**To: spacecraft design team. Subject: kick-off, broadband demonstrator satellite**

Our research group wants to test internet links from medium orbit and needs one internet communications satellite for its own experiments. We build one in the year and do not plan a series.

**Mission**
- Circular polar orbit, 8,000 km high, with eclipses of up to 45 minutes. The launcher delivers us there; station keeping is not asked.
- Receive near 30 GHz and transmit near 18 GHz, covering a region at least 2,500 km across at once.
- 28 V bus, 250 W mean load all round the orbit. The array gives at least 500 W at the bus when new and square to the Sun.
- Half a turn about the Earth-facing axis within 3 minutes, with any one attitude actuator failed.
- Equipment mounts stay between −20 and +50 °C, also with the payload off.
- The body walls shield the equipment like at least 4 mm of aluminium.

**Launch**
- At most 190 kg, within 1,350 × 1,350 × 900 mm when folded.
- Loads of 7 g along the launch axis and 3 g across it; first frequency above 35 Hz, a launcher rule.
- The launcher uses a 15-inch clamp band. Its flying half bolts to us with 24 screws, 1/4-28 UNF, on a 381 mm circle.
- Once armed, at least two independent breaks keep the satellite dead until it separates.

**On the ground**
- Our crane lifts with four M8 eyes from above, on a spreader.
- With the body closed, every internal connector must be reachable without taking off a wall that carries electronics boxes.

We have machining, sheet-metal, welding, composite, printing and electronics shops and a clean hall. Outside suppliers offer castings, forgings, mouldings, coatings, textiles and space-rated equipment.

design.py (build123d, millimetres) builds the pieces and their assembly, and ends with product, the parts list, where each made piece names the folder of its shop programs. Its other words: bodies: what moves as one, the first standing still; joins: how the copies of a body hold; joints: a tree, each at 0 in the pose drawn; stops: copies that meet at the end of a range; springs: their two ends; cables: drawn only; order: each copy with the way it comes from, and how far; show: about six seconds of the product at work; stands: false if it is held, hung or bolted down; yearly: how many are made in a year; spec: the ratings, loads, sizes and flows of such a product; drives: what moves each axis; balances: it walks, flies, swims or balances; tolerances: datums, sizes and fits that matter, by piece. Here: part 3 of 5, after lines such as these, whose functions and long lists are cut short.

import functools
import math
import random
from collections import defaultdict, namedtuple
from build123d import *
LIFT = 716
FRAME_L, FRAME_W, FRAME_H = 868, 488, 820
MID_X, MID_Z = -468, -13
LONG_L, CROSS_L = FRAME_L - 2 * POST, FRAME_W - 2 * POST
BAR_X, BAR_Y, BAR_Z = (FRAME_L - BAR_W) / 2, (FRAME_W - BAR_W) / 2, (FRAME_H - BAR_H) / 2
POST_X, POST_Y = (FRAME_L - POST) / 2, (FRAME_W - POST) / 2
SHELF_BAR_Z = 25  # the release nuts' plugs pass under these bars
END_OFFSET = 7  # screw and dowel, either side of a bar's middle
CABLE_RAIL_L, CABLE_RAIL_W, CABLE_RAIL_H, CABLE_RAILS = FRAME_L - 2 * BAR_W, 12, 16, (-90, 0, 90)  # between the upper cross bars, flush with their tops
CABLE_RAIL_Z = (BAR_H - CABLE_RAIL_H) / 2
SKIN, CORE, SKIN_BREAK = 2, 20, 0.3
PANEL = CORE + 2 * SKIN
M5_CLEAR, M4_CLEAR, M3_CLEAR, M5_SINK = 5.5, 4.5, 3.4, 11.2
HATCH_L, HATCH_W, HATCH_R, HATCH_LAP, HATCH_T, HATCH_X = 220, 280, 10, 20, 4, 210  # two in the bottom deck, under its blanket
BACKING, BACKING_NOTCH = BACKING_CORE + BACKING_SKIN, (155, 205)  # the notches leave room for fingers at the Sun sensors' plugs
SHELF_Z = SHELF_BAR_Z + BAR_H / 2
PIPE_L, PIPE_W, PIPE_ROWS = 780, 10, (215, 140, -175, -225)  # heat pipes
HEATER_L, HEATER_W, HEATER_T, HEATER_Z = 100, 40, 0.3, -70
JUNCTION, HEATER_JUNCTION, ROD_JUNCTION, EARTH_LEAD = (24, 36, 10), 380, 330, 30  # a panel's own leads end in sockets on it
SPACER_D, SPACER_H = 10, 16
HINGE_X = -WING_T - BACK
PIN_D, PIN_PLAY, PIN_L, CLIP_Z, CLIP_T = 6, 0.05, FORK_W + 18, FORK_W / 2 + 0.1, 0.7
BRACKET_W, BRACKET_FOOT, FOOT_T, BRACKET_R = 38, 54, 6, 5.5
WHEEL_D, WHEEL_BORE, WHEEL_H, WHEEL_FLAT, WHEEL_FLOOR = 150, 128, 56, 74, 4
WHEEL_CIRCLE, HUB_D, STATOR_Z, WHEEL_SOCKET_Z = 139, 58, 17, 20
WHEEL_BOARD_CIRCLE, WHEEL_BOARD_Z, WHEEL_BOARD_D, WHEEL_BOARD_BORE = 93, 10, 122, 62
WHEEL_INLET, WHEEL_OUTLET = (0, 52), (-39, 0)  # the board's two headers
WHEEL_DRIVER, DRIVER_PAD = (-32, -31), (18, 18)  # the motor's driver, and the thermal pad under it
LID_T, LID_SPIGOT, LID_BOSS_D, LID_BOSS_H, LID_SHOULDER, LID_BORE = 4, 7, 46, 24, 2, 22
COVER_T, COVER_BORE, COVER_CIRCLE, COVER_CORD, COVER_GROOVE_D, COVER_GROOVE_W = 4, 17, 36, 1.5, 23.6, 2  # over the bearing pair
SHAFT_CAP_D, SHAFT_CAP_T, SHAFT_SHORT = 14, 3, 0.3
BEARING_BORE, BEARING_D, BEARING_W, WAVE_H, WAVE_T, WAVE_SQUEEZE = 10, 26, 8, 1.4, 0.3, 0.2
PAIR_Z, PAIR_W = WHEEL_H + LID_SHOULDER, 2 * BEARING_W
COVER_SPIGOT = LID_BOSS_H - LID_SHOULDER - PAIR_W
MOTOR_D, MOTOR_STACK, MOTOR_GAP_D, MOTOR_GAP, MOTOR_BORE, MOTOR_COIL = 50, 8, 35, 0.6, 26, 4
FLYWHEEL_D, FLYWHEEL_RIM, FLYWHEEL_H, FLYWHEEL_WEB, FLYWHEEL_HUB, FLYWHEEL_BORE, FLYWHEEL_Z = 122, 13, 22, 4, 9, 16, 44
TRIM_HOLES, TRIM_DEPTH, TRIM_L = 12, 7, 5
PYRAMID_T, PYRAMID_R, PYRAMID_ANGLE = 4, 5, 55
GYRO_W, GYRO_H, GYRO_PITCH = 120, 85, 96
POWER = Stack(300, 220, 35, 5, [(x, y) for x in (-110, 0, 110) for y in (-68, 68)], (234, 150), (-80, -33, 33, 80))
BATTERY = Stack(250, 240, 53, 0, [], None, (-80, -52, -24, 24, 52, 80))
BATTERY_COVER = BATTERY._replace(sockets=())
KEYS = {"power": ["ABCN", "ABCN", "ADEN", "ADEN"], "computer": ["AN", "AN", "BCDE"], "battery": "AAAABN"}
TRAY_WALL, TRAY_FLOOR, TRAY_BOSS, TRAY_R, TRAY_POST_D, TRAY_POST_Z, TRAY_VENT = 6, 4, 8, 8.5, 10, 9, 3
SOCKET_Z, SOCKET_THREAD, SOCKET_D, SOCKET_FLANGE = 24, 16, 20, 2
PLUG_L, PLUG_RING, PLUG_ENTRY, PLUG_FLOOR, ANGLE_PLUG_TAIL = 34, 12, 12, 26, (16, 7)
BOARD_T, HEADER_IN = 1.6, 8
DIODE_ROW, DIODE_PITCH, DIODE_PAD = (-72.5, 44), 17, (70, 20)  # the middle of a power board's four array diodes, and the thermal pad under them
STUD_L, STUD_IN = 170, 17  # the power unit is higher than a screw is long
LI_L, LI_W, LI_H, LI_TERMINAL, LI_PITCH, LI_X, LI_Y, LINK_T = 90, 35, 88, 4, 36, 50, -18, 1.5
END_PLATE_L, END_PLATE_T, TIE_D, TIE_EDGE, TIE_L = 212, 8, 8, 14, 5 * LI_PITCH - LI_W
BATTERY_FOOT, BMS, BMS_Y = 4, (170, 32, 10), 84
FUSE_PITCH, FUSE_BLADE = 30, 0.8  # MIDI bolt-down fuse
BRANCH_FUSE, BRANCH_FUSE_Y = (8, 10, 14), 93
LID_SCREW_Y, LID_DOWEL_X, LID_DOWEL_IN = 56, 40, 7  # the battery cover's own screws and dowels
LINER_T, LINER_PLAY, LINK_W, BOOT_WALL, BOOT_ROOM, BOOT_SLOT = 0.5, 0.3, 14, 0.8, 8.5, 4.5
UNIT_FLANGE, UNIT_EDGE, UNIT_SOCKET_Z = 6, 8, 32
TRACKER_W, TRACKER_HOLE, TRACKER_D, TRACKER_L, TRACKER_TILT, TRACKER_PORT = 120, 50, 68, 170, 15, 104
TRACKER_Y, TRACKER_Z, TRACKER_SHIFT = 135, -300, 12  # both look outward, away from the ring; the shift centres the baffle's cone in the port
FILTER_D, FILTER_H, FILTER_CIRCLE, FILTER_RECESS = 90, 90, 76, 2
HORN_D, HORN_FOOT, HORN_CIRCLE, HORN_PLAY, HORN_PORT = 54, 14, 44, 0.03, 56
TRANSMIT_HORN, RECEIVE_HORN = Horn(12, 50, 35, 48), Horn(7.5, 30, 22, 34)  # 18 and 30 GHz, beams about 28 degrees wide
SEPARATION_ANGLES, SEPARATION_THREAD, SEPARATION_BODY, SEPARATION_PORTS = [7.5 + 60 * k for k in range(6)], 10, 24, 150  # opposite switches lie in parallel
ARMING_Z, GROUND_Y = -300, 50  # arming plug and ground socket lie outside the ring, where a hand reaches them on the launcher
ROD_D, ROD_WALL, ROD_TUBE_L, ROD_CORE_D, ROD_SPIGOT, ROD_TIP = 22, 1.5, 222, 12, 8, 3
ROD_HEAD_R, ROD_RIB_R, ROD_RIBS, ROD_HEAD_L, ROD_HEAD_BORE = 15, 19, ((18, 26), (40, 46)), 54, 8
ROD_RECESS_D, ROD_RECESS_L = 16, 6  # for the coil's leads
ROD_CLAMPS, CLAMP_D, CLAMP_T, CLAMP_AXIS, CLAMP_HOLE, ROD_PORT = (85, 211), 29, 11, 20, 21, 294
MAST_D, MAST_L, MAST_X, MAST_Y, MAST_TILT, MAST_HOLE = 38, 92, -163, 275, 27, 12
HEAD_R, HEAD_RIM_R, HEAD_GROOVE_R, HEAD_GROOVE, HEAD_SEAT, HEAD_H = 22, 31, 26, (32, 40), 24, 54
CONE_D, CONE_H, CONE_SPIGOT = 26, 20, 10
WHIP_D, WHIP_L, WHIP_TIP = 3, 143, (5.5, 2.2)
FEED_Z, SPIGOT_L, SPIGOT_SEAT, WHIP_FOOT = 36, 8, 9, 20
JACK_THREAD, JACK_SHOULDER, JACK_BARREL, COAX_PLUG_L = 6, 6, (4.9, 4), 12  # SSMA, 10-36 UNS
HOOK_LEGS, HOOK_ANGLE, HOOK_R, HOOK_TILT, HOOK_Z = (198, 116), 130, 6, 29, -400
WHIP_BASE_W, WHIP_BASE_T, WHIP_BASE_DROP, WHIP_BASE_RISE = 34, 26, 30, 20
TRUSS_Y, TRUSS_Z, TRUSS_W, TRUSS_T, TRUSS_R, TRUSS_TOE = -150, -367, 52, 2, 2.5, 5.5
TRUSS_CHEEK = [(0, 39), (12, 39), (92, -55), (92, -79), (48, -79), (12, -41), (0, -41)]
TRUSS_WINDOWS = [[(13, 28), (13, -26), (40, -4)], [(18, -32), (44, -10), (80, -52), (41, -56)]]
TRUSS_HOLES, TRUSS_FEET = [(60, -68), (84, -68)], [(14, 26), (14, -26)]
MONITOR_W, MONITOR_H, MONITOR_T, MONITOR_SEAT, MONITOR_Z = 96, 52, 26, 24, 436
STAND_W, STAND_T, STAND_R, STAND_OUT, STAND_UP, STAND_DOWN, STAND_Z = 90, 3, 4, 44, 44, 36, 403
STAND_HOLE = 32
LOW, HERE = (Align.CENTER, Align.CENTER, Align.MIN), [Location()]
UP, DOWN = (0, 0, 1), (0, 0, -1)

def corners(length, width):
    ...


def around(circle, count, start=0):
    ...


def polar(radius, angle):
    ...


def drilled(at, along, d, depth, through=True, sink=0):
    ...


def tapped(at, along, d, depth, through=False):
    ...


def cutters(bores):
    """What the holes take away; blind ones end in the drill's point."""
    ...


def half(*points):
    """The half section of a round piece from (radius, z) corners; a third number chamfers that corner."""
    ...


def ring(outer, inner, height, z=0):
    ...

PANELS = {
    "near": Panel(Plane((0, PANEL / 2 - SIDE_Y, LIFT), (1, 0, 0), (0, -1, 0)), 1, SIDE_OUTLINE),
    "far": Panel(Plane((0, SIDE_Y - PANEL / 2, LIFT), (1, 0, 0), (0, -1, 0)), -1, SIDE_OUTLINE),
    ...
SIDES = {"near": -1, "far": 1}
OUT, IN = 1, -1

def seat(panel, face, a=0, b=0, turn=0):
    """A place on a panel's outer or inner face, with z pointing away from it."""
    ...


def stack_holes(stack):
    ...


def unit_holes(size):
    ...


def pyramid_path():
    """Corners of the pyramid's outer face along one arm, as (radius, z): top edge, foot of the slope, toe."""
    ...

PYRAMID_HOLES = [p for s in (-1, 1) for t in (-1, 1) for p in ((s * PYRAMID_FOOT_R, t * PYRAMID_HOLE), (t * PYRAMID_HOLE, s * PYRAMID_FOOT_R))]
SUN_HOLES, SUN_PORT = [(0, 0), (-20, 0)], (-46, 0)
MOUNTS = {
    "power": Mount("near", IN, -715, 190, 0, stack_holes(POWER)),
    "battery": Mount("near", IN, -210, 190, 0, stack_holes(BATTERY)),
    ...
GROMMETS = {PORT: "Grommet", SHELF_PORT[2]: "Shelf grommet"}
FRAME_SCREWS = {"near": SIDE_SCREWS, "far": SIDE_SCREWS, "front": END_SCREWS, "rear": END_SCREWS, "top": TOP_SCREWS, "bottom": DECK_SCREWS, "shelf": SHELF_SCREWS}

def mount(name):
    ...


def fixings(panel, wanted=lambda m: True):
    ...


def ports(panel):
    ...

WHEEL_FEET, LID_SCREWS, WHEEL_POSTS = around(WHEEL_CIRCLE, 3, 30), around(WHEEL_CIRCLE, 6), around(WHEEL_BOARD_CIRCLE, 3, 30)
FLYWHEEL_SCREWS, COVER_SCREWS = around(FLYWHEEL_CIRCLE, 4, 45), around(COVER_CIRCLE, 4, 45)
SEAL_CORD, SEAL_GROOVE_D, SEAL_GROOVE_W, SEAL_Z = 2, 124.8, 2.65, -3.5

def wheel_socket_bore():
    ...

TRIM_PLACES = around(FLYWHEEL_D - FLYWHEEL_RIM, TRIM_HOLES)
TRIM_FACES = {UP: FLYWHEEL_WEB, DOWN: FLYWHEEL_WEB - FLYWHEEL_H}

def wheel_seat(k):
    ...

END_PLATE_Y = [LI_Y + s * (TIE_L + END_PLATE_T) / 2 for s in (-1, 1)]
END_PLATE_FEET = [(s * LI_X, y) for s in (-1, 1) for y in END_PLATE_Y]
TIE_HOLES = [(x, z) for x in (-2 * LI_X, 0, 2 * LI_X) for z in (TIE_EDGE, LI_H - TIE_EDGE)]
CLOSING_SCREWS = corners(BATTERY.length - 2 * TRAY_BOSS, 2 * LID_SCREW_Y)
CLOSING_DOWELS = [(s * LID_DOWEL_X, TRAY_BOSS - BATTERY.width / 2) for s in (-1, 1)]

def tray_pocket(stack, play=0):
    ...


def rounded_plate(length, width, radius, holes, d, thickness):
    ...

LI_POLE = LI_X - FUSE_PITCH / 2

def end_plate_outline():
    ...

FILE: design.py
def end_plate_bores():
    return [*[drilled((*p, END_PLATE_T), DOWN, M4_CLEAR, END_PLATE_T) for p in TIE_HOLES], *[tapped((s * LI_X, 0, END_PLATE_T / 2), (0, 1, 0), 4, 14) for s in (-1, 1)]]


def make_end_plate():
    """Two of them, on six tie bars, hold the cells flat against 1 bar and their swelling."""
    with BuildPart() as part:
        extrude(end_plate_outline(), END_PLATE_T)
        add(cutters(end_plate_bores()), mode=Mode.SUBTRACT)
    return part.part


def tie_bar_bores():
    return [tapped((0, 0, s * TIE_L / 2), (0, 0, -s), 4, 10) for s in (-1, 1)]


def make_tie_bar():
    with BuildPart() as part:
        Cylinder(TIE_D / 2, TIE_L)
        add(cutters(tie_bar_bores()), mode=Mode.SUBTRACT)
    return part.part


def make_battery_foot():
    return ring(12, M5_CLEAR, BATTERY_FOOT)


def make_battery_manager():
    with BuildPart() as part:
        Box(*BMS, align=LOW)
        chamfer(part.edges().filter_by(Axis.Z), 2)
    return part.part


def make_cell_link():
    return rounded_plate(LI_PITCH + LINK_W, LINK_W, 3, [(-LI_PITCH / 2, 0), (LI_PITCH / 2, 0)], M4_CLEAR, LINK_T)


def make_cover_liner():
    """The second insulation between the terminals and the earthed cover; the boots are the first."""
    with BuildPart() as part:
        extrude(tray_pocket(BATTERY_COVER, LINER_PLAY), LINER_T)
    return part.part


def make_boot(span):
    """Covers terminals, screws and link down to the cells' tops; a lead leaves by the slot in each side."""
    with BuildPart() as part:
        with BuildSketch():
            RectangleRounded(span + LINK_W + 2 * BOOT_WALL, LINK_W + 2 * BOOT_WALL, 3 + BOOT_WALL)
        extrude(amount=BOOT_ROOM + BOOT_WALL)
        with BuildSketch():
            RectangleRounded(span + LINK_W, LINK_W, 3)
        extrude(amount=BOOT_ROOM, mode=Mode.SUBTRACT)
        Box(BOOT_SLOT, 2 * LINK_W, BOOT_ROOM - 0.5, align=LOW, mode=Mode.SUBTRACT)
    return part.part


def make_branch_fuse():
    with BuildPart() as part:
        Box(*BRANCH_FUSE, align=LOW)
    return part.part


def make_cell_pad():
    """Foam between cells and end plates, squeezed by a third; it takes up the swelling."""
    with BuildPart() as part:
        Box(2 * LI_W, LI_PITCH - LI_W, LI_H - 8, align=LOW)
    return part.part


def make_battery_fuse():
    with BuildPart() as part:
        add(rounded_plate(FUSE_PITCH + 11, 12, 2, [(s * FUSE_PITCH / 2, 0) for s in (-1, 1)], 5.3, FUSE_BLADE))
        with Locations((0, 0, FUSE_BLADE / 2)):
            Box(16, 12, 8)
    return part.part


def make_cable_lug():
    with BuildPart() as part:
        add(ring(9, 4.3, LINK_T))
        with Locations((0, 8, 0)):
            Box(4, 9, LINK_T, align=LOW)
    return part.part


BARREL_D, BARREL_H = 14, 8


def socket_nose():
    return half((0, 0), (SOCKET_D / 2, 0), (SOCKET_D / 2, SOCKET_FLANGE), (BARREL_D / 2, SOCKET_FLANGE), (BARREL_D / 2, SOCKET_FLANGE + BARREL_H, 0.5), (0, SOCKET_FLANGE + BARREL_H))


def make_socket():
    with BuildPart() as part:
        revolve(socket_nose())
        revolve(half((0, 0), (0, -9), (SOCKET_THREAD / 2, -9, 0.6), (SOCKET_THREAD / 2, 0)))
    return part.part


def make_wall_socket(wall=PANEL):
    """Takes a plug on each side of a panel."""
    r, inside = SOCKET_THREAD / 2, -wall - SOCKET_FLANGE
    with BuildPart() as part:
        revolve(socket_nose())
        revolve(half((0, 0), (0, inside - BARREL_H), (BARREL_D / 2, inside - BARREL_H, 0.5), (BARREL_D / 2, inside), (r, inside, 0.5), (r, 0)))
    return part.part


def plug_ring():
    return half((BARREL_D / 2, 0), (9, 0, 0.5), (9, PLUG_RING, 0.5), (0, PLUG_RING), (0, BARREL_H + 0.5), (BARREL_D / 2, BARREL_H + 0.5))


def make_plug():
    """Its backshell takes three cables of 5 mm, or six of 4."""
    entry = PLUG_ENTRY / 2
    with BuildPart() as part:
        revolve(plug_ring())
        revolve(half((0, PLUG_RING), (entry + 1.5, PLUG_RING), (entry + 1.5, PLUG_L, 0.5), (entry, PLUG_L), (entry, PLUG_FLOOR), (0, PLUG_FLOOR)))
    return part.part


def make_short_plug():
    with BuildPart() as part:
        revolve(plug_ring())
    return part.part


def make_angle_plug():
    """Lies low under the folded wing."""
    reach, height = ANGLE_PLUG_TAIL
    with BuildPart() as part:
        revolve(plug_ring())
        with BuildSketch(Plane.YZ.offset(reach)):
            with Locations((0, height)):
                Circle(4)
        extrude(amount=BARREL_D / 2 + 0.5 - reach)
    return part.part


def make_earth_tag():
    with BuildPart() as part:
        Box(16, 10, 0.5, align=LOW)
    return part.part


TERMINAL_L, TERMINAL_W, TERMINAL_H = 40, 30, 9


def make_terminal_board():
    """On a panel's back: takes the strings' ends, with a blocking diode for each, and bleeds the panel's charge to their return."""
    with BuildPart() as part:
        Box(TERMINAL_L, TERMINAL_W, TERMINAL_H, align=LOW)
    return part.part


def make_cable_clip():
    with BuildPart() as part:
        Box(12, 14, TERMINAL_H, align=LOW)
        with Locations((0, 0, TERMINAL_H / 2)):
            Cylinder(2.6, 12, rotation=(0, 90, 0), mode=Mode.SUBTRACT)
    return part.part


def make_panel_socket():
    with BuildPart() as part:
        Box(*JUNCTION, align=LOW)
        with Locations((0, 0, JUNCTION[2])):
            add(socket_stub())
    return part.part


TIE_POST_H, TALL_POST_H, TIE_FOOT_D, TIE_LINE = 21, 68, 16, 26  # cables run TIE_LINE off a wall, clear of the frame


def make_tie_post(height):
    with BuildPart() as part:
        revolve(half((0, 0), (TIE_FOOT_D / 2, 0), (TIE_FOOT_D / 2, 2), (4.5, 4), (4.5, height, 0.5), (0, height)))
        with Locations((0, 0, height - 3)):
            Box(TIE_FOOT_D, 4, 2, mode=Mode.SUBTRACT)
    return part.part


def make_tie_base():
    with BuildPart() as part:
        Box(16, 60, 6, align=LOW)
        with Locations((0, 0, 2)):
            Box(5, 60, 2, align=LOW, mode=Mode.SUBTRACT)
    return part.part


# ---------------------------------------------------------------- Radios, payload and sensors

def unit_socket(size):
    return Pos(0, size[1] / 2, UNIT_SOCKET_Z) * Rot(-90, 0, 0)


def unit_coax(size, side):
    return Pos(side * size[0] / 4, -size[1] / 2, UNIT_SOCKET_Z) * Rot(90, 0, 0)


def make_unit(size):
    """A flanged case with a round socket on top and two 2.92 mm coaxial sockets below."""
    length, width, height = size
    with BuildPart() as part:
        add(rounded_plate(length, width, 4, unit_holes(size), M5_CLEAR, UNIT_FLANGE))
        with BuildSketch():
            RectangleRounded(length - 4 * UNIT_EDGE, width, 4)
        extrude(amount=height)
        chamfer(part.edges().group_by(Axis.Z)[-1], 2)
        with Locations(unit_socket(size)):
            add(socket_stub())
        with Locations(unit_coax(size, -1), unit_coax(size, 1)):
            Cylinder(4, 10, align=LOW)
    return part.part


@functools.cache
def socket_stub():
    with BuildPart() as part:
        revolve(socket_nose())
    return part.part


def make_gyro():
    with BuildPart() as part:
        with BuildSketch():
            RectangleRounded(GYRO_W, GYRO_W, 10)
        extrude(amount=GYRO_H)
        chamfer(part.edges().group_by(Axis.Z)[-1], 4)
        with Locations((0, 0, GYRO_H)):
            add(socket_stub())
        add(cutters([drilled((*p, 0), UP, 5, 15) for p in corners(GYRO_PITCH, GYRO_PITCH)]), mode=Mode.SUBTRACT)
    return part.part


TRACKER_AXIS = Pos(-TRACKER_SHIFT, 0, UNIT_FLANGE) * Rot(0, -TRACKER_TILT, 0)
TRACKER_SOCKET = TRACKER_AXIS * Pos(0, 0, TRACKER_L)


def make_star_tracker():
    """Baffle, lens and camera, tilted on a flat foot, so that a pair looks two ways."""
    with BuildPart() as part:
        with Locations(TRACKER_AXIS):
            add(ring(TRACKER_D, 0, TRACKER_L - 40, -12))
            with Locations((0, 0, TRACKER_L - 60)):
                Box(60, TRACKER_D, 60, align=LOW)
        split(bisect_by=Plane.XY.offset(1))
        add(rounded_plate(TRACKER_W, TRACKER_W, 6, MOUNTS["tracker 0"].holes, M5_CLEAR, UNIT_FLANGE))
        with Locations(TRACKER_SOCKET):
            add(socket_stub())
        with Locations(TRACKER_AXIS * Pos(0, 0, -20)):
            Cone(TRACKER_D / 2 - 2, 14, 110, align=LOW, mode=Mode.SUBTRACT)
    return part.part


HORN_SCREWS, HORN_Z = around(HORN_CIRCLE, 4, 45), -PANEL - FILTER_RECESS


def horn_bores():
    return [tapped((*p, HORN_Z), UP, 4, 9.5) for p in HORN_SCREWS]

def horn(size):
    """Its foot is centred in the filter's flange and screwed to it, face to face; the deck only lets it through."""
    throat, mouth, foot = size.throat / 2, size.mouth / 2, (HORN_D - HORN_PLAY) / 2
    with BuildPart() as part:
        revolve(half((throat, HORN_Z), (foot, HORN_Z, 0.3), (foot, HORN_Z + HORN_FOOT), (mouth + 1.5, HORN_Z + HORN_FOOT), (mouth + 1.5, size.height), (mouth, size.height),
                     (throat, size.height - size.flare)))
        add(cutters(horn_bores()), mode=Mode.SUBTRACT)
    return part.part


def make_transmit_horn():
    return horn(TRANSMIT_HORN)


def make_receive_horn():
    return horn(RECEIVE_HORN)


FILTER_FLANGE, FILTER_PORT_Z, FILTER_PORT_X = 10, 70, 35


def make_filter(size, guide):
    """Round guide and polariser, a cavity filter in rectangular guide, then a latching switch between two coaxial ports."""
    with BuildPart() as part:
        Cylinder(FILTER_D / 2, FILTER_FLANGE, align=LOW)
        Box(24, 22, FILTER_H, align=LOW)
        with Locations((0, 0, FILTER_PORT_Z)):
            Box(2 * FILTER_PORT_X - 20, 22, 2 * (FILTER_H - FILTER_PORT_Z))
            Cylinder(4, 2 * FILTER_PORT_X, rotation=(0, 90, 0))
        with Locations((0, 0, FILTER_H)):
            add(socket_stub())
        Cylinder(HORN_D / 2, FILTER_RECESS, align=LOW, mode=Mode.SUBTRACT)
        Cylinder(size.throat / 2, 25, align=LOW, mode=Mode.SUBTRACT)
        Box(*guide, FILTER_PORT_Z, align=LOW, mode=Mode.SUBTRACT)
        add(cutters([*[drilled((*p, 0), UP, M5_CLEAR, FILTER_FLANGE) for p in MOUNTS["transmit"].holes], *[drilled((*p, 0), UP, M4_CLEAR, FILTER_FLANGE) for p in HORN_SCREWS]]), mode=Mode.SUBTRACT)
    return part.part


SUN_HEAD_X, SUN_HEAD = 19, (20, 22, 22)


def make_sun_sensor(forward=False):
    """Its window lies on top of the head, or in the head's end."""
    length, width, height = SUN_HEAD
    with BuildPart() as part:
        add(rounded_plate(2 * SUN_HEAD_X + length, width, 3, SUN_HOLES, M5_CLEAR, FOOT_T))
        with Locations((SUN_HEAD_X, 0)):
            Box(*SUN_HEAD, align=LOW)
        with Locations(Pos(SUN_HEAD_X + length / 2, 0, height - 7) * Rot(0, 90, 0) if forward else Pos(SUN_HEAD_X, 0, height)):
            Cylinder(6, 4, mode=Mode.SUBTRACT)
    return part.part


MONITOR_HOLES = [(s * STAND_HOLE, 0) for s in (-1, 1)]
MONITOR_HOLE_Z = STAND_UP - STAND_DOWN + 10


def make_radiation_monitor():
    with BuildPart() as part:
        Box(MONITOR_W, MONITOR_H, MONITOR_T, align=LOW)
        chamfer(part.edges().group_by(Axis.Z)[-1], 3)
        y = STAND_Z + MONITOR_HOLE_Z - MONITOR_Z
        add(cutters([drilled((x, y, MONITOR_T), DOWN, M4_CLEAR, MONITOR_T) for x, _ in MONITOR_HOLES]), mode=Mode.SUBTRACT)
        with Locations(*[(x, y, MONITOR_SEAT) for x, _ in MONITOR_HOLES]):
            Cylinder(4, MONITOR_T, align=LOW, mode=Mode.SUBTRACT)
        with Locations(*[(x, 6, MONITOR_T - 1) for x in (-24, 0, 24)]):
            Cylinder(8, 1, align=LOW, mode=Mode.SUBTRACT)  # detector windows
    return part.part


STAND_FOOT = 12


def stand_nut_bores():
    return [drilled((x, MONITOR_HOLE_Z, STAND_OUT), DOWN, 5.4, STAND_T + 1) for x, _ in MONITOR_HOLES]


def make_monitor_stand():
    """A hook of sheet that lifts the monitor over the rear deck's edge."""
    inside = [(STAND_UP - STAND_T, STAND_T), (STAND_UP - STAND_T, STAND_OUT - STAND_T)]
    with BuildPart() as part:
        with BuildSketch(Plane.YZ) as side:
            low = STAND_UP - STAND_DOWN
            Polygon((-STAND_FOOT, 0), (STAND_UP, 0), (STAND_UP, STAND_OUT), (low, STAND_OUT), (low, STAND_OUT - STAND_T), *inside[::-1], (-STAND_FOOT, STAND_T), align=None)
            fillet(side.vertices().group_by(Axis.X)[-1], STAND_R + STAND_T)
            fillet([side.vertices().sort_by_distance((*p, 0))[0] for p in inside], STAND_R)
        extrude(amount=STAND_W / 2, both=True)
        add(cutters([drilled((*p, 0), UP, M5_CLEAR, STAND_T + 1) for p in MONITOR_HOLES] + stand_nut_bores()), mode=Mode.SUBTRACT)
    return part.part


def truss_cheek():
    with BuildSketch() as cheek:
        Polygon(*TRUSS_CHEEK, align=None)
        for window in TRUSS_WINDOWS:
            with BuildSketch(mode=Mode.SUBTRACT) as opening:
                Polygon(*window, align=None)
                fillet(opening.vertices(), 1.5)
        with Locations(*TRUSS_HOLES):
            Circle(M4_CLEAR / 2, mode=Mode.SUBTRACT)
    return cheek.sketch


def make_right_truss():
    """An angle of sheet that is cut away to struts; a pair holds the magnetometer off the body."""
    a, reach = TRUSS_W / 2, max(out for out, _ in TRUSS_CHEEK)
    with BuildPart() as part:
        with BuildSketch(Plane.XZ) as angle:
            Polygon((TRUSS_TOE, 0), (a, 0), (a, reach), (a - TRUSS_T, reach), (a - TRUSS_T, TRUSS_T), (TRUSS_TOE, TRUSS_T), align=None)
            fillet(angle.vertices().sort_by_distance((a - TRUSS_T, TRUSS_T, 0))[0], TRUSS_R)
            fillet(angle.vertices().sort_by_distance((a, 0, 0))[0], TRUSS_R + TRUSS_T)
        extrude(amount=reach, both=True)
        extrude(Plane((0, 0, 0), UP, (-1, 0, 0)) * truss_cheek(), amount=TRUSS_W, both=True, mode=Mode.INTERSECT)
        add(cutters([drilled((*p, 0), UP, M5_CLEAR, TRUSS_T + 1) for p in TRUSS_FEET]), mode=Mode.SUBTRACT)
    return part.part


def make_left_truss():
    with BuildPart() as part:
        add(make_right_truss())
        mirror(about=Plane.YZ, mode=Mode.REPLACE)
    return part.part


MAGNETOMETER = (TRUSS_W - 2 * TRUSS_T, 24, 48)
MAGNETOMETER_AT, PROBE_D, PROBE_L = (0, -68, 72), 24, 52


def make_magnetometer_case():
    with BuildPart() as part:
        with Locations(MAGNETOMETER_AT):
            Box(*MAGNETOMETER)
        fillet(part.edges().filter_by(Axis.X), 3)
        add(cutters([drilled((s * MAGNETOMETER[0] / 2, y, z), (-s, 0, 0), 4, 9) for s in (-1, 1) for z, y in TRUSS_HOLES]), mode=Mode.SUBTRACT)
    return part.part


def make_magnetometer_probe():
    with BuildPart() as part:
        revolve(half((0, 0), (PROBE_D / 2 - 3, 0), (PROBE_D / 2 - 3, 10), (PROBE_D / 2, 10), (PROBE_D / 2, PROBE_L, 3), (0, PROBE_L)))
    return part.part


# ---------------------------------------------------------------- Torque rods, along z from the tip

ROD_BORE = ROD_D - 2 * ROD_WALL
ROD_CORE_L = ROD_TUBE_L - 2 * ROD_SPIGOT - 1


def make_rod_tube():
    return ring(ROD_D, ROD_BORE, ROD_TUBE_L)


def make_rod_core():
    """Switched off, it keeps 0.013 A m2: 0.03 uT at the magnetometer, against 2.6 uT or more from the Earth."""
    return ring(ROD_CORE_D, 0, ROD_CORE_L)


def make_rod_coil():
    return ring(ROD_BORE - 0.2, ROD_CORE_D + 0.2, ROD_CORE_L)


def make_rod_tip():
    with BuildPart() as part:
        revolve(half((0, -ROD_TIP), (ROD_D / 2, -ROD_TIP, 1), (ROD_D / 2, 0), (ROD_BORE / 2 - 0.05, 0), (ROD_BORE / 2 - 0.05, ROD_SPIGOT, 0.5), (0, ROD_SPIGOT)))
    return part.part


def make_rod_head():
    spigot, bore, ((a, b), (c, d)) = ROD_BORE / 2 - 0.05, ROD_HEAD_BORE / 2, ROD_RIBS
    with BuildPart() as part:
        revolve(half((bore, ROD_RECESS_L - ROD_SPIGOT), (ROD_RECESS_D / 2, ROD_RECESS_L - ROD_SPIGOT), (ROD_RECESS_D / 2, -ROD_SPIGOT),
                     (spigot, -ROD_SPIGOT, 0.5), (spigot, 0), (ROD_HEAD_R, 0, 1), (ROD_HEAD_R, a), (ROD_RIB_R, a), (ROD_RIB_R, b), (ROD_HEAD_R, b),
                     (ROD_HEAD_R, c), (ROD_RIB_R, c), (ROD_RIB_R, d, 1), (9, d), (9, ROD_HEAD_L, 1), (bore, ROD_HEAD_L)))
    return part.part


def clamp_bores():
    return [drilled((s * CLAMP_HOLE, -CLAMP_AXIS, 0), (0, 1, 0), M5_CLEAR, FOOT_T) for s in (-1, 1)]


def make_rod_clamp():
    with BuildPart() as part:
        with BuildSketch() as side:
            Circle(CLAMP_D / 2)
            with Locations((0, -CLAMP_AXIS)):
                Rectangle(2 * CLAMP_HOLE + CLAMP_T, FOOT_T, align=(Align.CENTER, Align.MIN))
                Rectangle(CLAMP_D - 4, CLAMP_AXIS, align=(Align.CENTER, Align.MIN))
            fillet([v for v in side.vertices() if abs(abs(v.X) - CLAMP_D / 2 + 2) < 0.01], 3.2)
            Circle(ROD_D / 2 + 0.05, mode=Mode.SUBTRACT)
        extrude(amount=CLAMP_T / 2, both=True)
        add(cutters(clamp_bores()), mode=Mode.SUBTRACT)
    return part.part


# ---------------------------------------------------------------- Whip antennas

MAST_END = Pos(0, 0, MAST_L) * Rot(0, MAST_TILT, 0)


def mast_bores():
    return [*[tapped((*p, 0), UP, 5, 14) for p in MOUNTS["near mast"].holes], tapped((0, 0, MAST_L), tuple(-Plane(MAST_END).z_dir), 5, 14)]


def make_antenna_mast():
    with BuildPart() as part:
        Cylinder(MAST_D / 2, MAST_L + MAST_D, align=LOW)
        split(bisect_by=Plane(MAST_END), keep=Keep.BOTTOM)
        add(cutters(mast_bores()), mode=Mode.SUBTRACT)
    return part.part


def antenna_head_bores():
    return [tapped((-HEAD_GROOVE_R, 0, FEED_Z), (1, 0, 0), JACK_THREAD, HEAD_GROOVE_R - 4, True)]


def make_antenna_head():
    low, high = HEAD_GROOVE
    with BuildPart() as part:
        revolve(half((M5_CLEAR / 2, 0), (HEAD_R, 0, 1), (HEAD_R, HEAD_SEAT), (HEAD_RIM_R, HEAD_SEAT), (HEAD_RIM_R, low), (HEAD_GROOVE_R, low), (HEAD_GROOVE_R, high),
                     (HEAD_RIM_R - 2, high), (HEAD_RIM_R - 2, high + 6), (16, HEAD_H),
                     (CONE_SPIGOT / 2 + 0.05, HEAD_H), (CONE_SPIGOT / 2 + 0.05, HEAD_SEAT), (M5_CLEAR / 2, HEAD_SEAT)))
        add(cutters(antenna_head_bores()), mode=Mode.SUBTRACT)
    return part.part


def make_whip_insulator():
    bore = WHIP_D / 2 + 0.05
    with BuildPart() as part:
        revolve(half((bore, -SPIGOT_L), (CONE_SPIGOT / 2, -SPIGOT_L, 0.5), (CONE_SPIGOT / 2, 0), (CONE_D / 2, 0), (CONE_D / 2, 5), (6, CONE_H), (bore, CONE_H)))
    return part.part


def make_straight_whip():
    with BuildPart() as part:
        with Locations((0, 0, -WHIP_FOOT)):
            Cylinder(WHIP_D / 2, WHIP_FOOT + WHIP_L, align=LOW)
        with Locations((0, 0, WHIP_L - WHIP_TIP[1])):
            Cylinder(WHIP_TIP[0] / 2, WHIP_TIP[1], align=LOW)
    return part.part


def make_hooked_whip():
    with BuildPart() as part:
        with BuildLine(Plane.XZ) as path:
            Line((0, -SPIGOT_L), (0, HOOK_LEGS[0]))
            JernArc((0, HOOK_LEGS[0]), (0, 1), HOOK_R, -HOOK_ANGLE)
            x, z = polar(HOOK_R, 180 - HOOK_ANGLE)
            PolarLine((HOOK_R + x, HOOK_LEGS[0] + z), HOOK_LEGS[1], 90 - HOOK_ANGLE)
        with BuildSketch(Plane.XY.offset(-SPIGOT_L)):
            Circle(WHIP_D / 2)
        sweep(path=path.line)
        with BuildSketch(Plane(path.line @ 1, z_dir=path.line % 1)):
            Circle(WHIP_TIP[0] / 2)
        extrude(amount=-WHIP_TIP[1])
    return part.part


HOOK_SEAT = Location(Plane((0, -WHIP_BASE_DROP, WHIP_BASE_T / 2), (0, *polar(1, 90 - HOOK_TILT)), (0, *polar(1, 180 - HOOK_TILT))))
HOOK_FOOT = (HOOK_SEAT * Pos(0, 0, -SPIGOT_L)).position
HEAD_JACK, BASE_JACK = Pos(-HEAD_GROOVE_R, 0, FEED_Z) * Rot(0, -90, 0), Pos(0, WHIP_BASE_RISE, HOOK_FOOT.Z) * Rot(-90, 0, 0)
JACK_PIN = 1
HEAD_REACH, BASE_REACH = HEAD_GROOVE_R - WHIP_D / 2, WHIP_BASE_RISE - HOOK_FOOT.Y - JACK_PIN / 2 * math.tan(math.radians(HOOK_TILT))


def whip_base_bores():
    at, jack = Plane(HOOK_SEAT), tuple(BASE_JACK.position)
    return [
        drilled(tuple(at.origin), tuple(-at.z_dir), CONE_SPIGOT + 0.1, SPIGOT_SEAT, False),
        tapped(jack, (0, -1, 0), JACK_THREAD, 10),
        drilled(jack, (0, -1, 0), JACK_THREAD - 1, WHIP_BASE_RISE - HOOK_FOOT.Y, False),
        *[drilled((x, y, WHIP_BASE_T), DOWN, M5_CLEAR, WHIP_BASE_T) for x, y in MOUNTS["hook"].holes],
    ]


def make_whip_base():
    slope = WHIP_BASE_T / 2 * math.tan(math.radians(HOOK_TILT))
    with BuildPart() as part:
        with BuildSketch(Plane.YZ) as side:
            Polygon((-WHIP_BASE_DROP - slope, 0), (WHIP_BASE_RISE, 0), (WHIP_BASE_RISE, WHIP_BASE_T), (slope - WHIP_BASE_DROP, WHIP_BASE_T), align=None)
            fillet(side.vertices().sort_by_distance((WHIP_BASE_RISE, WHIP_BASE_T, 0))[0], 14)
        extrude(amount=WHIP_BASE_W / 2, both=True)
        add(cutters(whip_base_bores()), mode=Mode.SUBTRACT)
    return part.part


def make_jack(reach):
    """Screwed in from outside: its thread earths the screen, and its sprung pin presses on the whip's foot."""
    screw, pin, (barrel, length) = JACK_THREAD / 2, JACK_PIN / 2, JACK_BARREL
    with BuildPart() as part:
        revolve(half((0, -reach), (pin, -reach), (pin, 4 - reach), (2, 4 - reach), (2, -8), (screw, -8, 0.5), (screw, 0), (3.8, 0), (3.8, JACK_SHOULDER), (barrel / 2, JACK_SHOULDER),
                     (barrel / 2, JACK_SHOULDER + length, 0.3), (0, JACK_SHOULDER + length)))
    return part.part


def make_coax_plug():
    """Slim enough to pass a grommet."""
    barrel, length = JACK_BARREL
    with BuildPart() as part:
        revolve(half((barrel / 2, 0), (3.6, 0, 0.3), (3.6, 7), (2, 7), (2, COAX_PLUG_L), (0, COAX_PLUG_L), (0, length + 0.5), (barrel / 2, length + 0.5)))
    return part.part


# ---------------------------------------------------------------- Standard parts

def screw(d, length, head, key, depth):
    with BuildPart() as part:
        revolve(half((0, -length), (d / 2, -length, 0.12 * d), *head, (0, head[-1][1])))
        with BuildSketch(Plane.XY.offset(head[-1][1])):
            RegularPolygon(key / 2, 6, major_radius=False)
        extrude(amount=-depth, mode=Mode.SUBTRACT)
    return part.part


def make_button_screw(d, length):
    r, h, key = {3: (2.85, 1.65, 2), 4: (3.8, 2.2, 2.5), 5: (4.75, 2.75, 3)}[d]
    return screw(d, length, [(d / 2, 0), (r, 0), (r, 0.15 * h), (0.9 * r, 0.4 * h), (0.45 * r, h)], key, 0.6 * h)


def make_cap_screw(d, length):
    r, key = {2: (1.9, 1.5), 4: (3.5, 3), 5: (4.25, 4), 6: (5, 5), 6.35: (4.75, 4.76)}[d]
    return screw(d, length, [(d / 2, 0), (r, 0), (r, d, 0.08 * d)], key, 0.55 * d)


def make_countersunk_screw(d, length):
    return screw(d, length, [(d / 2, -0.62 * d), (1.12 * d, 0)], d - 2, 0.43 * d)


def make_set_screw(d, length):
    return screw(d, length, [(d / 2, 0)], d / 2, 0.65 * d)


def make_dowel(d, length):
    with BuildPart() as part:
        revolve(half((0, 0), (d / 2, 0, d / 10), (d / 2, length, d / 10), (0, length)))
    return part.part


def make_e_clip():
    with BuildPart() as part:
        with BuildSketch():
            Circle(5.5)
            Circle(2.5, mode=Mode.SUBTRACT)
            Rectangle(6, 4.1, align=(Align.MIN, Align.CENTER), mode=Mode.SUBTRACT)
        extrude(amount=CLIP_T)
    return part.part


def make_stud(d, length):
    with BuildPart() as part:
        revolve(half((0, -length), (d / 2, -length, 0.12 * d), (d / 2, 0, 0.12 * d), (0, 0)))
    return part.part


def make_nut(d, flats, height):
    with BuildPart() as part:
        with BuildSketch():
            RegularPolygon(flats / 2, 6, major_radius=False)
            Circle(d / 2, mode=Mode.SUBTRACT)
        extrude(amount=height)
    return part.part


def make_clinch_nut():
    with BuildPart() as part:
        revolve(half((2, -0.9), (2.7, -0.9), (2.7, 0), (3.95, 0), (3.95, 2), (2, 2)))
    return part.part


# ---------------------------------------------------------------- Where each copy goes, and in which order

PLACES, BODIES, JOINS, GROUPS, STEPS = defaultdict(list), defaultdict(list, body=[]), [], [], []
JOINTS, STOPS, SPRINGS, DRIVES, CABLES, MATING, ENDS = [], [], [], [], [], [], {}
BODY, FLIP = Pos(0, 0, LIFT), Rot(180, 0, 0)


def point(at, *p):
    return (at * Pos(*p)).position


def heading(at, way):
    return (point(at, *way) - at.position).normalized()


def listed(v):
    return [round(c, 4) for c in v]


def frame(origin, x, z):
    return Location(Plane(origin, x, z))


def hinge_frame(s, y, z):
    return frame((HINGE_X, s * y, LIFT + z), (0, s, 0), (0, 0, -s))


def spots(points, z=0):
    return [Pos(p[0], p[1], z) for p in points]


def put(steps, names, at, way, travel):
    steps.append({"put": names, "from": listed(heading(at, way)), "travel": travel})


def fit(steps, piece, at, places=HERE, way=UP, travel=60, body="body", glue=None, press=None):
    """Adds copies of a piece at places in the frame at; they come from way, also in that frame."""
    names = []
    for place in places:
        PLACES[piece].append(at * place)
        names.append(f"{piece}-{len(PLACES[piece])}")
    BODIES[body] += names
    JOINS.extend([name, other, kind] for name in names for other, kind in ((glue, "glue"), (press, "press")) if other)
    if steps is not None:
        put(steps, names, at, way, travel)
    return names[0] if len(names) == 1 else names


def aside(steps, title, at, way=UP, travel=250):
    """Opens a group that is built on the bench, and then goes in as one."""
    GROUPS.insert(0, {"group": title, "steps": []})
    put(steps, ["@" + title], at, way, travel)
    return GROUPS[0]["steps"]


PLUG_AISLE = (108, 200)  # from the middle: between cable rails and long bars


def plug(end, at, piece="Plug", steps=MATING):
    """Inside plugs are mated when the walls stand, from above and through the hatches."""
    at *= Pos(0, 0, SOCKET_FLANGE)
    name, free = fit(None, piece, at), point(at, 0, 0, 20)
    if free.Z < LIFT + SHELF_Z:
        across, out = Vector(MID_X + math.copysign(HATCH_X, free.X - MID_X) - free.X, -free.Y), Vector(0, 0, -FRAME_H)
    else:
        aisle = min(max(abs(free.Y), PLUG_AISLE[0]), PLUG_AISLE[1])
        if "wheel" in end or ("separation" in end and abs(free.Y) < CABLE_RAILS[-1]):
            aisle = CABLE_RAILS[-1] * (1.5 if abs(free.Y) > CABLE_RAILS[-1] else 0.5)
        across, out = Vector(0, math.copysign(aisle, free.Y) - free.Y), Vector(0, 0, FRAME_H)
    moves = [free - at.position, *[Vector(0, 0, 45)] * ("wheel" in end), *[across, out] * (steps is MATING)]
    steps.append({"put": [name], "path": [listed(move) for move in moves if move.length > 0.01]})
    ENDS[end] = (at * Pos(0, 0, PLUG_FLOOR), PLUG_L - PLUG_FLOOR + 24) if piece.startswith("Plug") else (at * Pos(0, 0, PLUG_RING), 12)


def keyed(piece, key):
    return piece if key == "N" else f"{piece} {key}"


def port(name, k=0):
    return mount(name) * Pos(*MOUNTS[name].ports[k][:2])


def wall_socket(steps, end, at, skin, inner="Short plug", piece="Wall socket", mating=MATING, wall=PANEL):
    fit(steps, piece, at, glue=skin)
    plug(end, at * Pos(0, 0, -wall) * FLIP, inner, mating)


def outside_lead(at, colour, *path):
    """From a short plug on a wall socket along a path of points to a unit."""
    fit(STEPS, "Short plug", at * Pos(0, 0, SOCKET_FLANGE), travel=15)
    cable(3, colour, ("body", [point(at, 0, 0, SOCKET_FLANGE + PLUG_RING), *path]))


def panel_socket(steps, end, at, skin):
    fit(steps, "Panel socket", at, travel=20, glue=skin)
    plug(end, at * Pos(0, 0, JUNCTION[2]), "Plug C")


def earth_tag(steps, at, skin, body="body"):
    """Bonded to a bare spot with silver epoxy; gives its lead's end."""
    fit(steps, "Earth tag", at, travel=10, body=body, glue=skin)
    return at * Pos(0, 0, 0.5)


def cable(d, colour, *runs, bend=4.5):
    """A cable along runs of (body, corners), with each corner rounded to so many diameters."""
    through = []
    for body, path in runs:
        ways = [(b - a).normalized() for a, b in zip(path, path[1:])]
        through.append([body, listed(path[0]), listed(ways[0])])
        for k, (before, after) in enumerate(zip(ways, ways[1:]), 1):
            if before.get_angle(after) > 2:
                room = [(path[k] - path[n]).length * (0.98 if n in (0, len(ways)) else 0.49) for n in (k - 1, k + 1)]
                reach = min(bend * d * math.tan(math.radians(before.get_angle(after) / 2)), *room)
                through += [[body, listed(path[k] - before * reach), listed(before)], [body, listed(path[k] + after * reach), listed(after)]]
        through.append([body, listed(path[-1]), listed(ways[-1])])
    CABLES.append({"d": d, "finish": colour + " plastic", "through": through})


def jumper(d, colour, at, *path, body="body"):
    cable(d, colour, (body, [point(at, *p) for p in path]))


def build_frame():
    middle = BODY * Pos(MID_X, 0, MID_Z)
    build_ladder(STEPS, middle * Rot(0, 0, 180))
    cross = [middle * Pos(x * BAR_X, 0, z * BAR_Z) * Rot(0, 0, 90) * Rot(90 - 90 * z, 0, 0) for x, z in corners(2, 2)]
    for k, place in enumerate(cross, 1):
        dowel_bar(aside(STEPS, f"cross bar {k}", middle, (0, 1, 0), 40), "Cross bar", place, CROSS_L, END_OFFSET)
    build_ladder(aside(STEPS, "far ladder", middle, (0, 1, 0), 40), middle)
    for end in (-1, 1):
        fit(STEPS, "Frame screw", Location(), [place * Pos(end * FRAME_W / 2, 0, -END_OFFSET) * Rot(0, 90 * end, 0) for place in cross], (0, end, 0))
    rail = middle * Pos(0, 0, BAR_Z + CABLE_RAIL_Z)
    fit(STEPS, "Cable rail", rail, [Pos(0, y) for y in CABLE_RAILS], travel=30)
    for end in (-1, 1):
        fit(STEPS, "Rail screw", rail, [Pos(end * FRAME_L / 2, y) * Rot(0, 90 * end, 0) for y in CABLE_RAILS], (end, 0, 0))


def build_ladder(steps, at):
    """One side of the frame: three long bars between two posts."""
    bars = [at * Pos(0, BAR_Y, z) * Rot(90 - math.copysign(90, z), 0, 0) for z in (-BAR_Z, SHELF_BAR_Z - MID_Z, BAR_Z)]
    fit(steps, "Post", at * Pos(POST_X, POST_Y))
    for place in bars:
        dowel_bar(aside(steps, f"long bar {len(PLACES['Long bar']) + 1}", at, (-1, 0, 0), 40), "Long bar", place, LONG_L, -END_OFFSET)
    fit(steps, "Post", at * Pos(-POST_X, POST_Y) * Rot(0, 180, 0), way=(1, 0, 0), travel=40)
    for end in (-1, 1):
        fit(steps, "Frame screw", Location(), [place * Pos(end * FRAME_L / 2, 0, END_OFFSET) * Rot(0, 90 * end, 0) for place in bars], tuple(heading(at, (end, 0, 0))))


def dowel_bar(steps, piece, at, length, height):
    name = fit(steps, piece, at)
    for end in (-1, 1):
        fit(steps, "Dowel", at * Pos(end * (length / 2 - 7), 0, height) * Rot(0, 90 * end, 0), travel=20, press=name)


def sandwich(steps, panel, inner, outer, core):
    """Skin, core, inserts, heat pipes, skin, grommets; gives the names of the inner and the outer skin."""
    at, out = PANELS[panel].plane.location, PANELS[panel].outside
    way, middle = (0, 0, out), at * Pos(0, 0, -CORE / 2)
    skins = {side: at * Pos(0, 0, side * (CORE + SKIN) / 2 - SKIN / 2) for side in (-1, 1)}
    first = fit(steps, inner, skins[-out])
    filling = fit(steps, core, middle, way=way, glue=first)
    fit(steps, "Plain insert", middle, spots(FRAME_SCREWS[panel] + fixings(panel, lambda m: m.through)), way, 30, glue=filling)
    if held := fixings(panel, lambda m: not m.through):
        fit(steps, "Threaded insert", middle, spots(held), way, 30, glue=filling)
    if panel in SIDES:
        fit(steps, "Heat pipe", middle, [Pos(MID_X, z) for z in PIPE_ROWS], way, 30, glue=first)
    second = fit(steps, outer, skins[out], way=way, glue=filling)
    for a, b, d in ports(panel):
        if d in GROMMETS:
            fit(steps, GROMMETS[d], seat(panel, OUT if panel == "shelf" else IN, a, b), travel=30, glue=filling)
    return first, second


def bolt_on(panel):
    out = PANELS[panel].outside
    fit(STEPS, "Panel screw", Location(), [seat(panel, OUT, *p) for p in FRAME_SCREWS[panel]], tuple(PANELS[panel].plane.z_dir * out), 45)


def bolt_down(steps, name, *pieces, foot=FOOT_T, screw=None):
    """Pieces on their mount, on spacers if it is raised, with the screws."""
    m, at = MOUNTS[name], mount(name)
    if m.raised:
        fit(steps, "Spacer", at, spots(m.holes), travel=25)
        at *= Pos(0, 0, SPACER_H)
    for piece in pieces:
        fit(steps, piece, at)
    fit(steps, screw or ("Panel screw" if m.raised else "Foot screw"), at, spots(m.holes, foot), travel=60 if m.raised else 25)
    return at


def build_unit(steps, name, piece, size):
    at = bolt_down(steps, name, piece)
    plug(name, at * unit_socket(size))
    for side in (-1, 1):
        ENDS[name, side] = point(at * unit_coax(size, side), 0, 0, 10)


def build_tray(steps, title, piece, stack, at, keys, board=None):
    """Its sockets are called a, b, c and so on; gives the tray's name and its bench steps."""
    group = aside(steps, title, at, UP, 110)
    name = fit(group, piece, at)
    if stack is POWER:
        fit(group, "Diode thermal pad", at * Pos(*DIODE_ROW, TRAY_FLOOR), glue=name)
    if board:
        fit(group, board, at * Pos(0, 0, TRAY_POST_Z))
        fit(group, "Board screw", at, spots(stack.posts, TRAY_POST_Z + BOARD_T), travel=50)
    y, z = (stack.board[1] / 2 - HEADER_IN, TRAY_POST_Z + BOARD_T) if board else (BMS_Y, TRAY_FLOOR + BMS[2])
    for letter, x, key in zip("abcdef", stack.sockets, keys):
        socket = at * Pos(x, stack.width / 2, SOCKET_Z) * Rot(-90, 0, 0)
        fit(group, keyed("Socket", key), socket, travel=20)
        plug(f"{title} {letter}", socket, keyed("Plug", key))
        jumper(3, "white", at, (x, stack.width / 2 - 9, SOCKET_Z), (x, y, SOCKET_Z), (x, y, z))  # a flat bundle, by its thickness
    return name, group


def build_stack(steps, name, trays):
    """trays: (piece, sizes, board) from the panel up."""
    at, stack = mount(name), trays[0][1]
    for k, (piece, sizes, board) in enumerate(trays):
        build_tray(steps, f"{name} {k}", piece, sizes, at * Pos(0, 0, k * stack.height), KEYS[name][k], board)
    top = len(trays) * stack.height
    fit(steps, name.capitalize() + " lid", at * Pos(0, 0, top))
    if name == "power":
        fit(steps, "Stack stud", at, spots(stack_holes(stack), STUD_L - STUD_IN), travel=STUD_L + 10)
        fit(steps, "Stack nut", at, spots(stack_holes(stack), top + stack.lid), travel=20)
    else:
        fit(steps, "Stack screw", at, spots(stack_holes(stack), top + stack.lid), travel=150)


def build_cell_block(steps, at, tray, rows):
    """Cells and pads are drawn tight between the end plates, down to the tie bars' length."""
    first, last = (at * Pos(0, y + END_PLATE_T / 2) * Rot(90, 0, 0) for y in END_PLATE_Y)
    under = dict.fromkeys((-LI_X, LI_X), fit(steps, "End plate", first))
    fit(steps, "Tie bar", first, spots(TIE_HOLES, -TIE_L / 2), DOWN, 20)
    fit(steps, "Battery screw", first, spots(TIE_HOLES, END_PLATE_T), travel=25)
    cells = {}
    for y in [*rows[::-1], rows[0] + LI_PITCH]:
        for x in under:
            fit(steps, "Cell pad", at * Pos(x, y - LI_PITCH / 2), way=(0, 1, 0), travel=150, glue=under[x])
            if y in rows:
                under[x] = cells[x, y] = fit(steps, "Battery cell", at * Pos(x, y), way=(0, 1, 0), travel=150, glue=tray)
    plate = fit(steps, "End plate", last, way=DOWN)
    fit(steps, "Battery screw", last, [place * FLIP for place in spots(TIE_HOLES)], DOWN, 25)
    fit(steps, "Film heater", last, [Pos(s * (HEATER_L / 2 + 2), LI_H / 2) * FLIP for s in (-1, 1)], DOWN, 10, glue=plate)
    return cells


def build_battery(steps):
    """Eight cells in series, with the fuse between the fourth and the fifth. It is booted and shut on the bench, and stays shut when it is unbolted."""
    holes, top = stack_holes(BATTERY), TRAY_FLOOR + LI_H + LI_TERMINAL
    fit(steps, "Battery foot", mount("battery"), spots(holes), travel=15)
    at = mount("battery") * Pos(0, 0, BATTERY_FOOT)
    tray, group = build_tray(steps, "battery", "Battery tray", BATTERY, at, KEYS["battery"])
    rows, inner, outer = [LI_Y + LI_PITCH * (1.5 - k) for k in range(4)], LI_X - LI_POLE, LI_X + LI_POLE
    cells = build_cell_block(aside(group, "cell block", at, travel=70), at * Pos(0, 0, TRAY_FLOOR), tray, rows)
    fit(group, "Battery screw", at, [place * FLIP for place in spots(END_PLATE_FEET)], DOWN, 25)
    manager = fit(group, "Battery manager", at * Pos(0, BMS_Y, TRAY_FLOOR), travel=100, glue=tray)
    fuses = [x - math.copysign(BRANCH_FUSE[0] / 2 + 2, x) for x, key in zip(BATTERY.sockets, KEYS["battery"]) if key == "A"]
    fit(group, "Branch fuse", at, [Pos(x, BRANCH_FUSE_Y, TRAY_FLOOR + BMS[2]) for x in fuses], travel=100, glue=manager)
    for x, socket in zip(fuses, BATTERY.sockets):
        jumper(2, "red", at, *[((2 * x + socket) / 3, y, SOCKET_Z) for y in (BATTERY.width / 2 - 9, BRANCH_FUSE_Y + BRANCH_FUSE[1] / 2)])
        jumper(2, "red", at, (x, BRANCH_FUSE_Y - BRANCH_FUSE[1] / 2, SOCKET_Z), (x, BMS_Y - 4, SOCKET_Z), (x, BMS_Y - 4, TRAY_FLOOR + BMS[2]))
    links = [(s * x, y - LI_PITCH / 2) for s in (-1, 1) for x, y in zip((outer, inner, outer), rows)]
    fit(group, "Cell link", at, [place * Rot(0, 0, 90) for place in spots(links, top)], travel=20)
    fit(group, "Battery fuse", at * Pos(0, rows[3], top), travel=20)
    fit(group, "Cable lug", at, [Pos(s * inner, rows[0], top) for s in (-1, 1)], travel=20)
    fit(group, "Terminal screw", at, [Pos(s * x, y, top + (FUSE_BLADE if (x, y) == (inner, rows[3]) else LINK_T)) for s in (-1, 1) for x in (inner, outer) for y in rows], travel=20)
    boots = [*[("Link boot", x, y, 90) for x, y in links], ("Link boot", 0, rows[3], 0), *[("Lug boot", s * inner, rows[0], 0) for s in (-1, 1)]]
    for piece, x, y, turn in boots:
        fit(group, piece, at * Pos(x, y, top - LI_TERMINAL) * Rot(0, 0, turn), travel=20, glue=cells[min(cells, key=lambda p: math.dist(p, (x, y)))])
    fit(group, "Dowel", at, spots(CLOSING_DOWELS, BATTERY.height - LID_DOWEL_IN), press=tray)
    lined, over = aside(group, "battery cover", at, travel=70), at * Pos(0, 0, 2 * BATTERY.height) * Rot(0, 180, 0)
    fit(lined, "Cover liner", over * Pos(0, 0, TRAY_FLOOR), glue=fit(lined, "Battery cover", over))
    fit(group, "Closing screw", at, spots(CLOSING_SCREWS, 2 * BATTERY.height), travel=80)
    fit(steps, "Battery bolt", at, spots(holes, 2 * BATTERY.height), travel=140)
    level, floor, near = top + LINK_T + 0.5, TRAY_FLOOR + BMS[2], BMS_Y - 8
    for s, colour in ((1, "black"), (-1, "red")):
        jumper(3, colour, at, (s * inner, rows[0] + 12.5, level), (s * inner, near, level), (s * inner, near, floor))
        for x in [s * (LI_X + 6 * k) for k in range(1, 5)]:
            jumper(1, "orange", at, (x, END_PLATE_Y[1] + END_PLATE_T / 2 + HEATER_T, 32), (x, near, 32), (x, near, floor))
    for k, (x, y) in enumerate(links):
        lane = math.copysign(LI_X - 2 - 3 * k, x)
        jumper(1, "yellow", at, (x, y, level), (lane, y, level), (lane, near, level), (lane, near, floor))  # a cell's tap, with its thermistor's pair
    jumper(1, "yellow", at, (0, rows[3] + 6, level), (0, near, level), (0, near, floor))

def build_wheel(steps, k, at):
    title, spun = f"wheel {k + 1}", f"flywheel {k + 1}"
    group = aside(steps, title, at, travel=80)
    base = fit(group, "Wheel base", at)
    stator = fit(group, "Motor stator", at * Pos(0, 0, STATOR_Z), glue=base)
    fit(group, "Driver thermal pad", at * Pos(*WHEEL_DRIVER, WHEEL_FLOOR), glue=base)
    fit(group, "Wheel board", at * Pos(0, 0, WHEEL_BOARD_Z))
    fit(group, "Board screw", at, spots(WHEEL_POSTS, WHEEL_BOARD_Z + BOARD_T))
    socket = at * Pos(*wheel_socket_bore().at) * Rot(-90, 0, 0)
    fit(group, "Socket", socket, travel=20)
    fit(group, "Wave spring", at * Pos(0, 0, WHEEL_FLOOR - WAVE_H - WAVE_SQUEEZE), travel=70)
    rotating = aside(group, title + " rotor", at, travel=70)
    shaft = fit(rotating, "Wheel shaft", at, body=spun)
    rotor = fit(rotating, "Motor rotor", at * Pos(0, 0, STATOR_Z), way=DOWN, travel=30, body=spun, glue=shaft)
    fit(rotating, "Flywheel", at * Pos(0, 0, FLYWHEEL_Z), body=spun)
    fit(rotating, "Flywheel screw", at, spots(FLYWHEEL_SCREWS, FLYWHEEL_Z + FLYWHEEL_HUB), travel=30, body=spun)
    lower, pair, boss = (at * Pos(0, 0, z) for z in (WHEEL_FLOOR, PAIR_Z, WHEEL_H + LID_BOSS_H))
    put(rotating, [fit(None, "Bearing outer ring", lower), fit(None, "Bearing inner ring", lower, body=spun, press=shaft)], at, DOWN, 20)
    for way, z in TRIM_FACES.items():
        fit(rotating, "Trim screw", at, [place * Rot(90 - 90 * way[2], 0, 0) for place in spots(TRIM_PLACES[::TRIM_HOLES // 2], FLYWHEEL_Z + z)], way, 15, spun)
    closing = aside(rotating, title + " lid", at, travel=30)
    fit(closing, "Wheel lid", at * Pos(0, 0, WHEEL_H))
    fit(closing, "Lid seal", at * Pos(0, 0, WHEEL_H + SEAL_Z), way=DOWN, travel=15)
    put(closing, [fit(None, "Pair outer rings", pair), fit(None, "Pair inner rings", pair, body=spun, press=shaft)], at, UP, 30)
    fit(rotating, "Shaft cap", pair * Pos(0, 0, PAIR_W), travel=20, body=spun)
    fit(rotating, "Shaft screw", pair * Pos(0, 0, PAIR_W + SHAFT_CAP_T), travel=25, body=spun)
    capping = aside(rotating, title + " cover", at, travel=20)
    fit(capping, "Bearing cover", boss)
    fit(capping, "Cover seal", boss * Pos(0, 0, -COVER_SPIGOT / 2), way=DOWN, travel=15)
    fit(rotating, "Cover screw", boss, spots(COVER_SCREWS, COVER_T), travel=20)
    fit(group, "Lid screw", at, spots(LID_SCREWS, WHEEL_H + LID_T), travel=25)
    plug(title, socket)
    fit(steps, "Foot screw", at * Pos(0, 0, -PYRAMID_T), [place * FLIP for place in spots(WHEEL_FEET)], DOWN, 25)
    JOINTS.append({"name": title, "type": "hinge", "on": "body", "moves": spun, "at": listed(at.position), "axis": listed(heading(at, UP))})
    DRIVES.append({"joint": title, "by": [stator, rotor], "rated": 0.05, "peak": 0.065, "speed": 30000})  # 0.045 N m/A, 1.5 A at most
    board, coils = WHEEL_BOARD_Z + BOARD_T, STATOR_Z + MOTOR_STACK + MOTOR_COIL + 1.2
    jumper(2.5, "white", at, (0, WHEEL_FLAT - 9, WHEEL_SOCKET_Z), (*WHEEL_INLET, WHEEL_SOCKET_Z), (*WHEEL_INLET, board))
    jumper(2.5, "red", at, (-21, 0, coils), (-21, 0, coils + 9), (*WHEEL_OUTLET, coils + 9), (*WHEEL_OUTLET, board))


# Tie bases under the shelf for the lower trunk and its branches, and on it for the radios' lines
TIE_ROW, BRANCH_ROW, BRANCH_Y, PORT_TIE = (-815, -748, -648, -560, -472, -380, -288, -200), (-835, -648, -472, -288, -115), 160, (-93, 80)
RADIO_TIES = [(-269, 157), (-210, 72), (-150, 130)]
TRUNK_TIES = [(y, z) for y in (-18, 18) for z in (160, 265)]  # on the front deck, for the trunk between shelf and rail
# A lead that has far to climb does so on a wall: its place along that wall, the heights of its tie posts, and the step that they stand on
Riser = namedtuple("Riser", "panel a ties step", defaults=(0,))
RISERS = {
    **{f"{unit} {k}": Riser(side, MOUNTS[f"{unit} {k}"].a, (-20,)) for unit, side in zip(("amplifier", "receiver"), SIDES) for k in range(2)},
    **{name: Riser(side, MID_X - 20, (-260, -140, -20)) for name, side in zip(("transmit", "receive"), SIDES)},
    **{f"sun {k}": Riser(side, -140, (-350, -240, -130, -20)) for k, side in enumerate(SIDES, 2)},
    **{f"sun {k}": Riser("rear", port(f"sun {k}").position.Y, (340,)) for k in range(2)},
    **{f"tracker {k}": Riser("rear", s * 118, (-226, -110, 10), BACKING) for k, s in enumerate((-1, 1))},
    **{f"separation {k + 1}": Riser("rear", at.Y, (200, 290) if at.Z > LIFT else (-30,), BACKING)
       for k, at in enumerate(port("ring", k).position for k in range(len(SEPARATION_ANGLES))) if abs(at.Z - LIFT) > 100},
    "arming": Riser("rear", 0, (-210, -130, -20), BACKING),
    "ground": Riser("rear", -GROUND_Y, (-210, -100, 0), BACKING),
    "dosimeter": Riser("front", MOUNTS["dosimeter"].a, (-30,)),
    "magnetometer": Riser("front", TRUSS_Y, (-285, -190, -90, 5)),
    "hook": Riser("front", 60, (-290, -200, -110, -20)),
}
# The payload's coaxial lines cross the bottom deck between its hatches and the filters, from its middle
CROSSING_X, CROSSING_TIES, FEED_TIE = 88, [(225, 212), (110, 212), (88, 170), (88, 55)], (67, 175)


def tie_posts(steps, panel, skin, step=0):
    places = [seat(panel, IN, riser.a, z) * Pos(0, 0, step) for riser in RISERS.values() if (riser.panel, riser.step) == (panel, step) for z in riser.ties]
    fit(steps, "Tie post", Location(), places, tuple(heading(places[0], UP)), 25, glue=skin)


def build_shelf():
    steps = aside(STEPS, "shelf", BODY, (0, -1, 0), 520)
    under, over = sandwich(steps, "shelf", "Shelf skin", "Shelf skin", "Shelf core")
    at, top = mount("pyramid"), pyramid_path()[0][1]
    group = aside(steps, "pyramid", at, travel=40)
    fit(group, "Wheel pyramid", at)
    fit(group, "Gyro unit", at * Pos(0, 0, top), travel=100)
    fit(group, "Foot screw", at, [place * FLIP for place in spots(corners(GYRO_PITCH, GYRO_PITCH), top - PYRAMID_T)], DOWN, 25)
    plug("gyro", at * Pos(0, 0, top + GYRO_H))
    for k in range(4):
        build_wheel(group, k, at * wheel_seat(k))
    fit(steps, "Foot screw", at, spots(PYRAMID_HOLES, PYRAMID_T), travel=25)
    bolt_on("shelf")
    branches = [seat("shelf", IN, x, s * y, 90) for x, y in (*[(x, BRANCH_Y) for x in BRANCH_ROW], PORT_TIE) for s in (-1, 1)]
    fit(STEPS, "Tie base", Location(), [*[seat("shelf", IN, x) for x in TIE_ROW], *branches], DOWN, 15, glue=under)
    fit(STEPS, "Tie base", Location(), [seat("shelf", OUT, *p, 90) for p in RADIO_TIES], travel=15, glue=over)
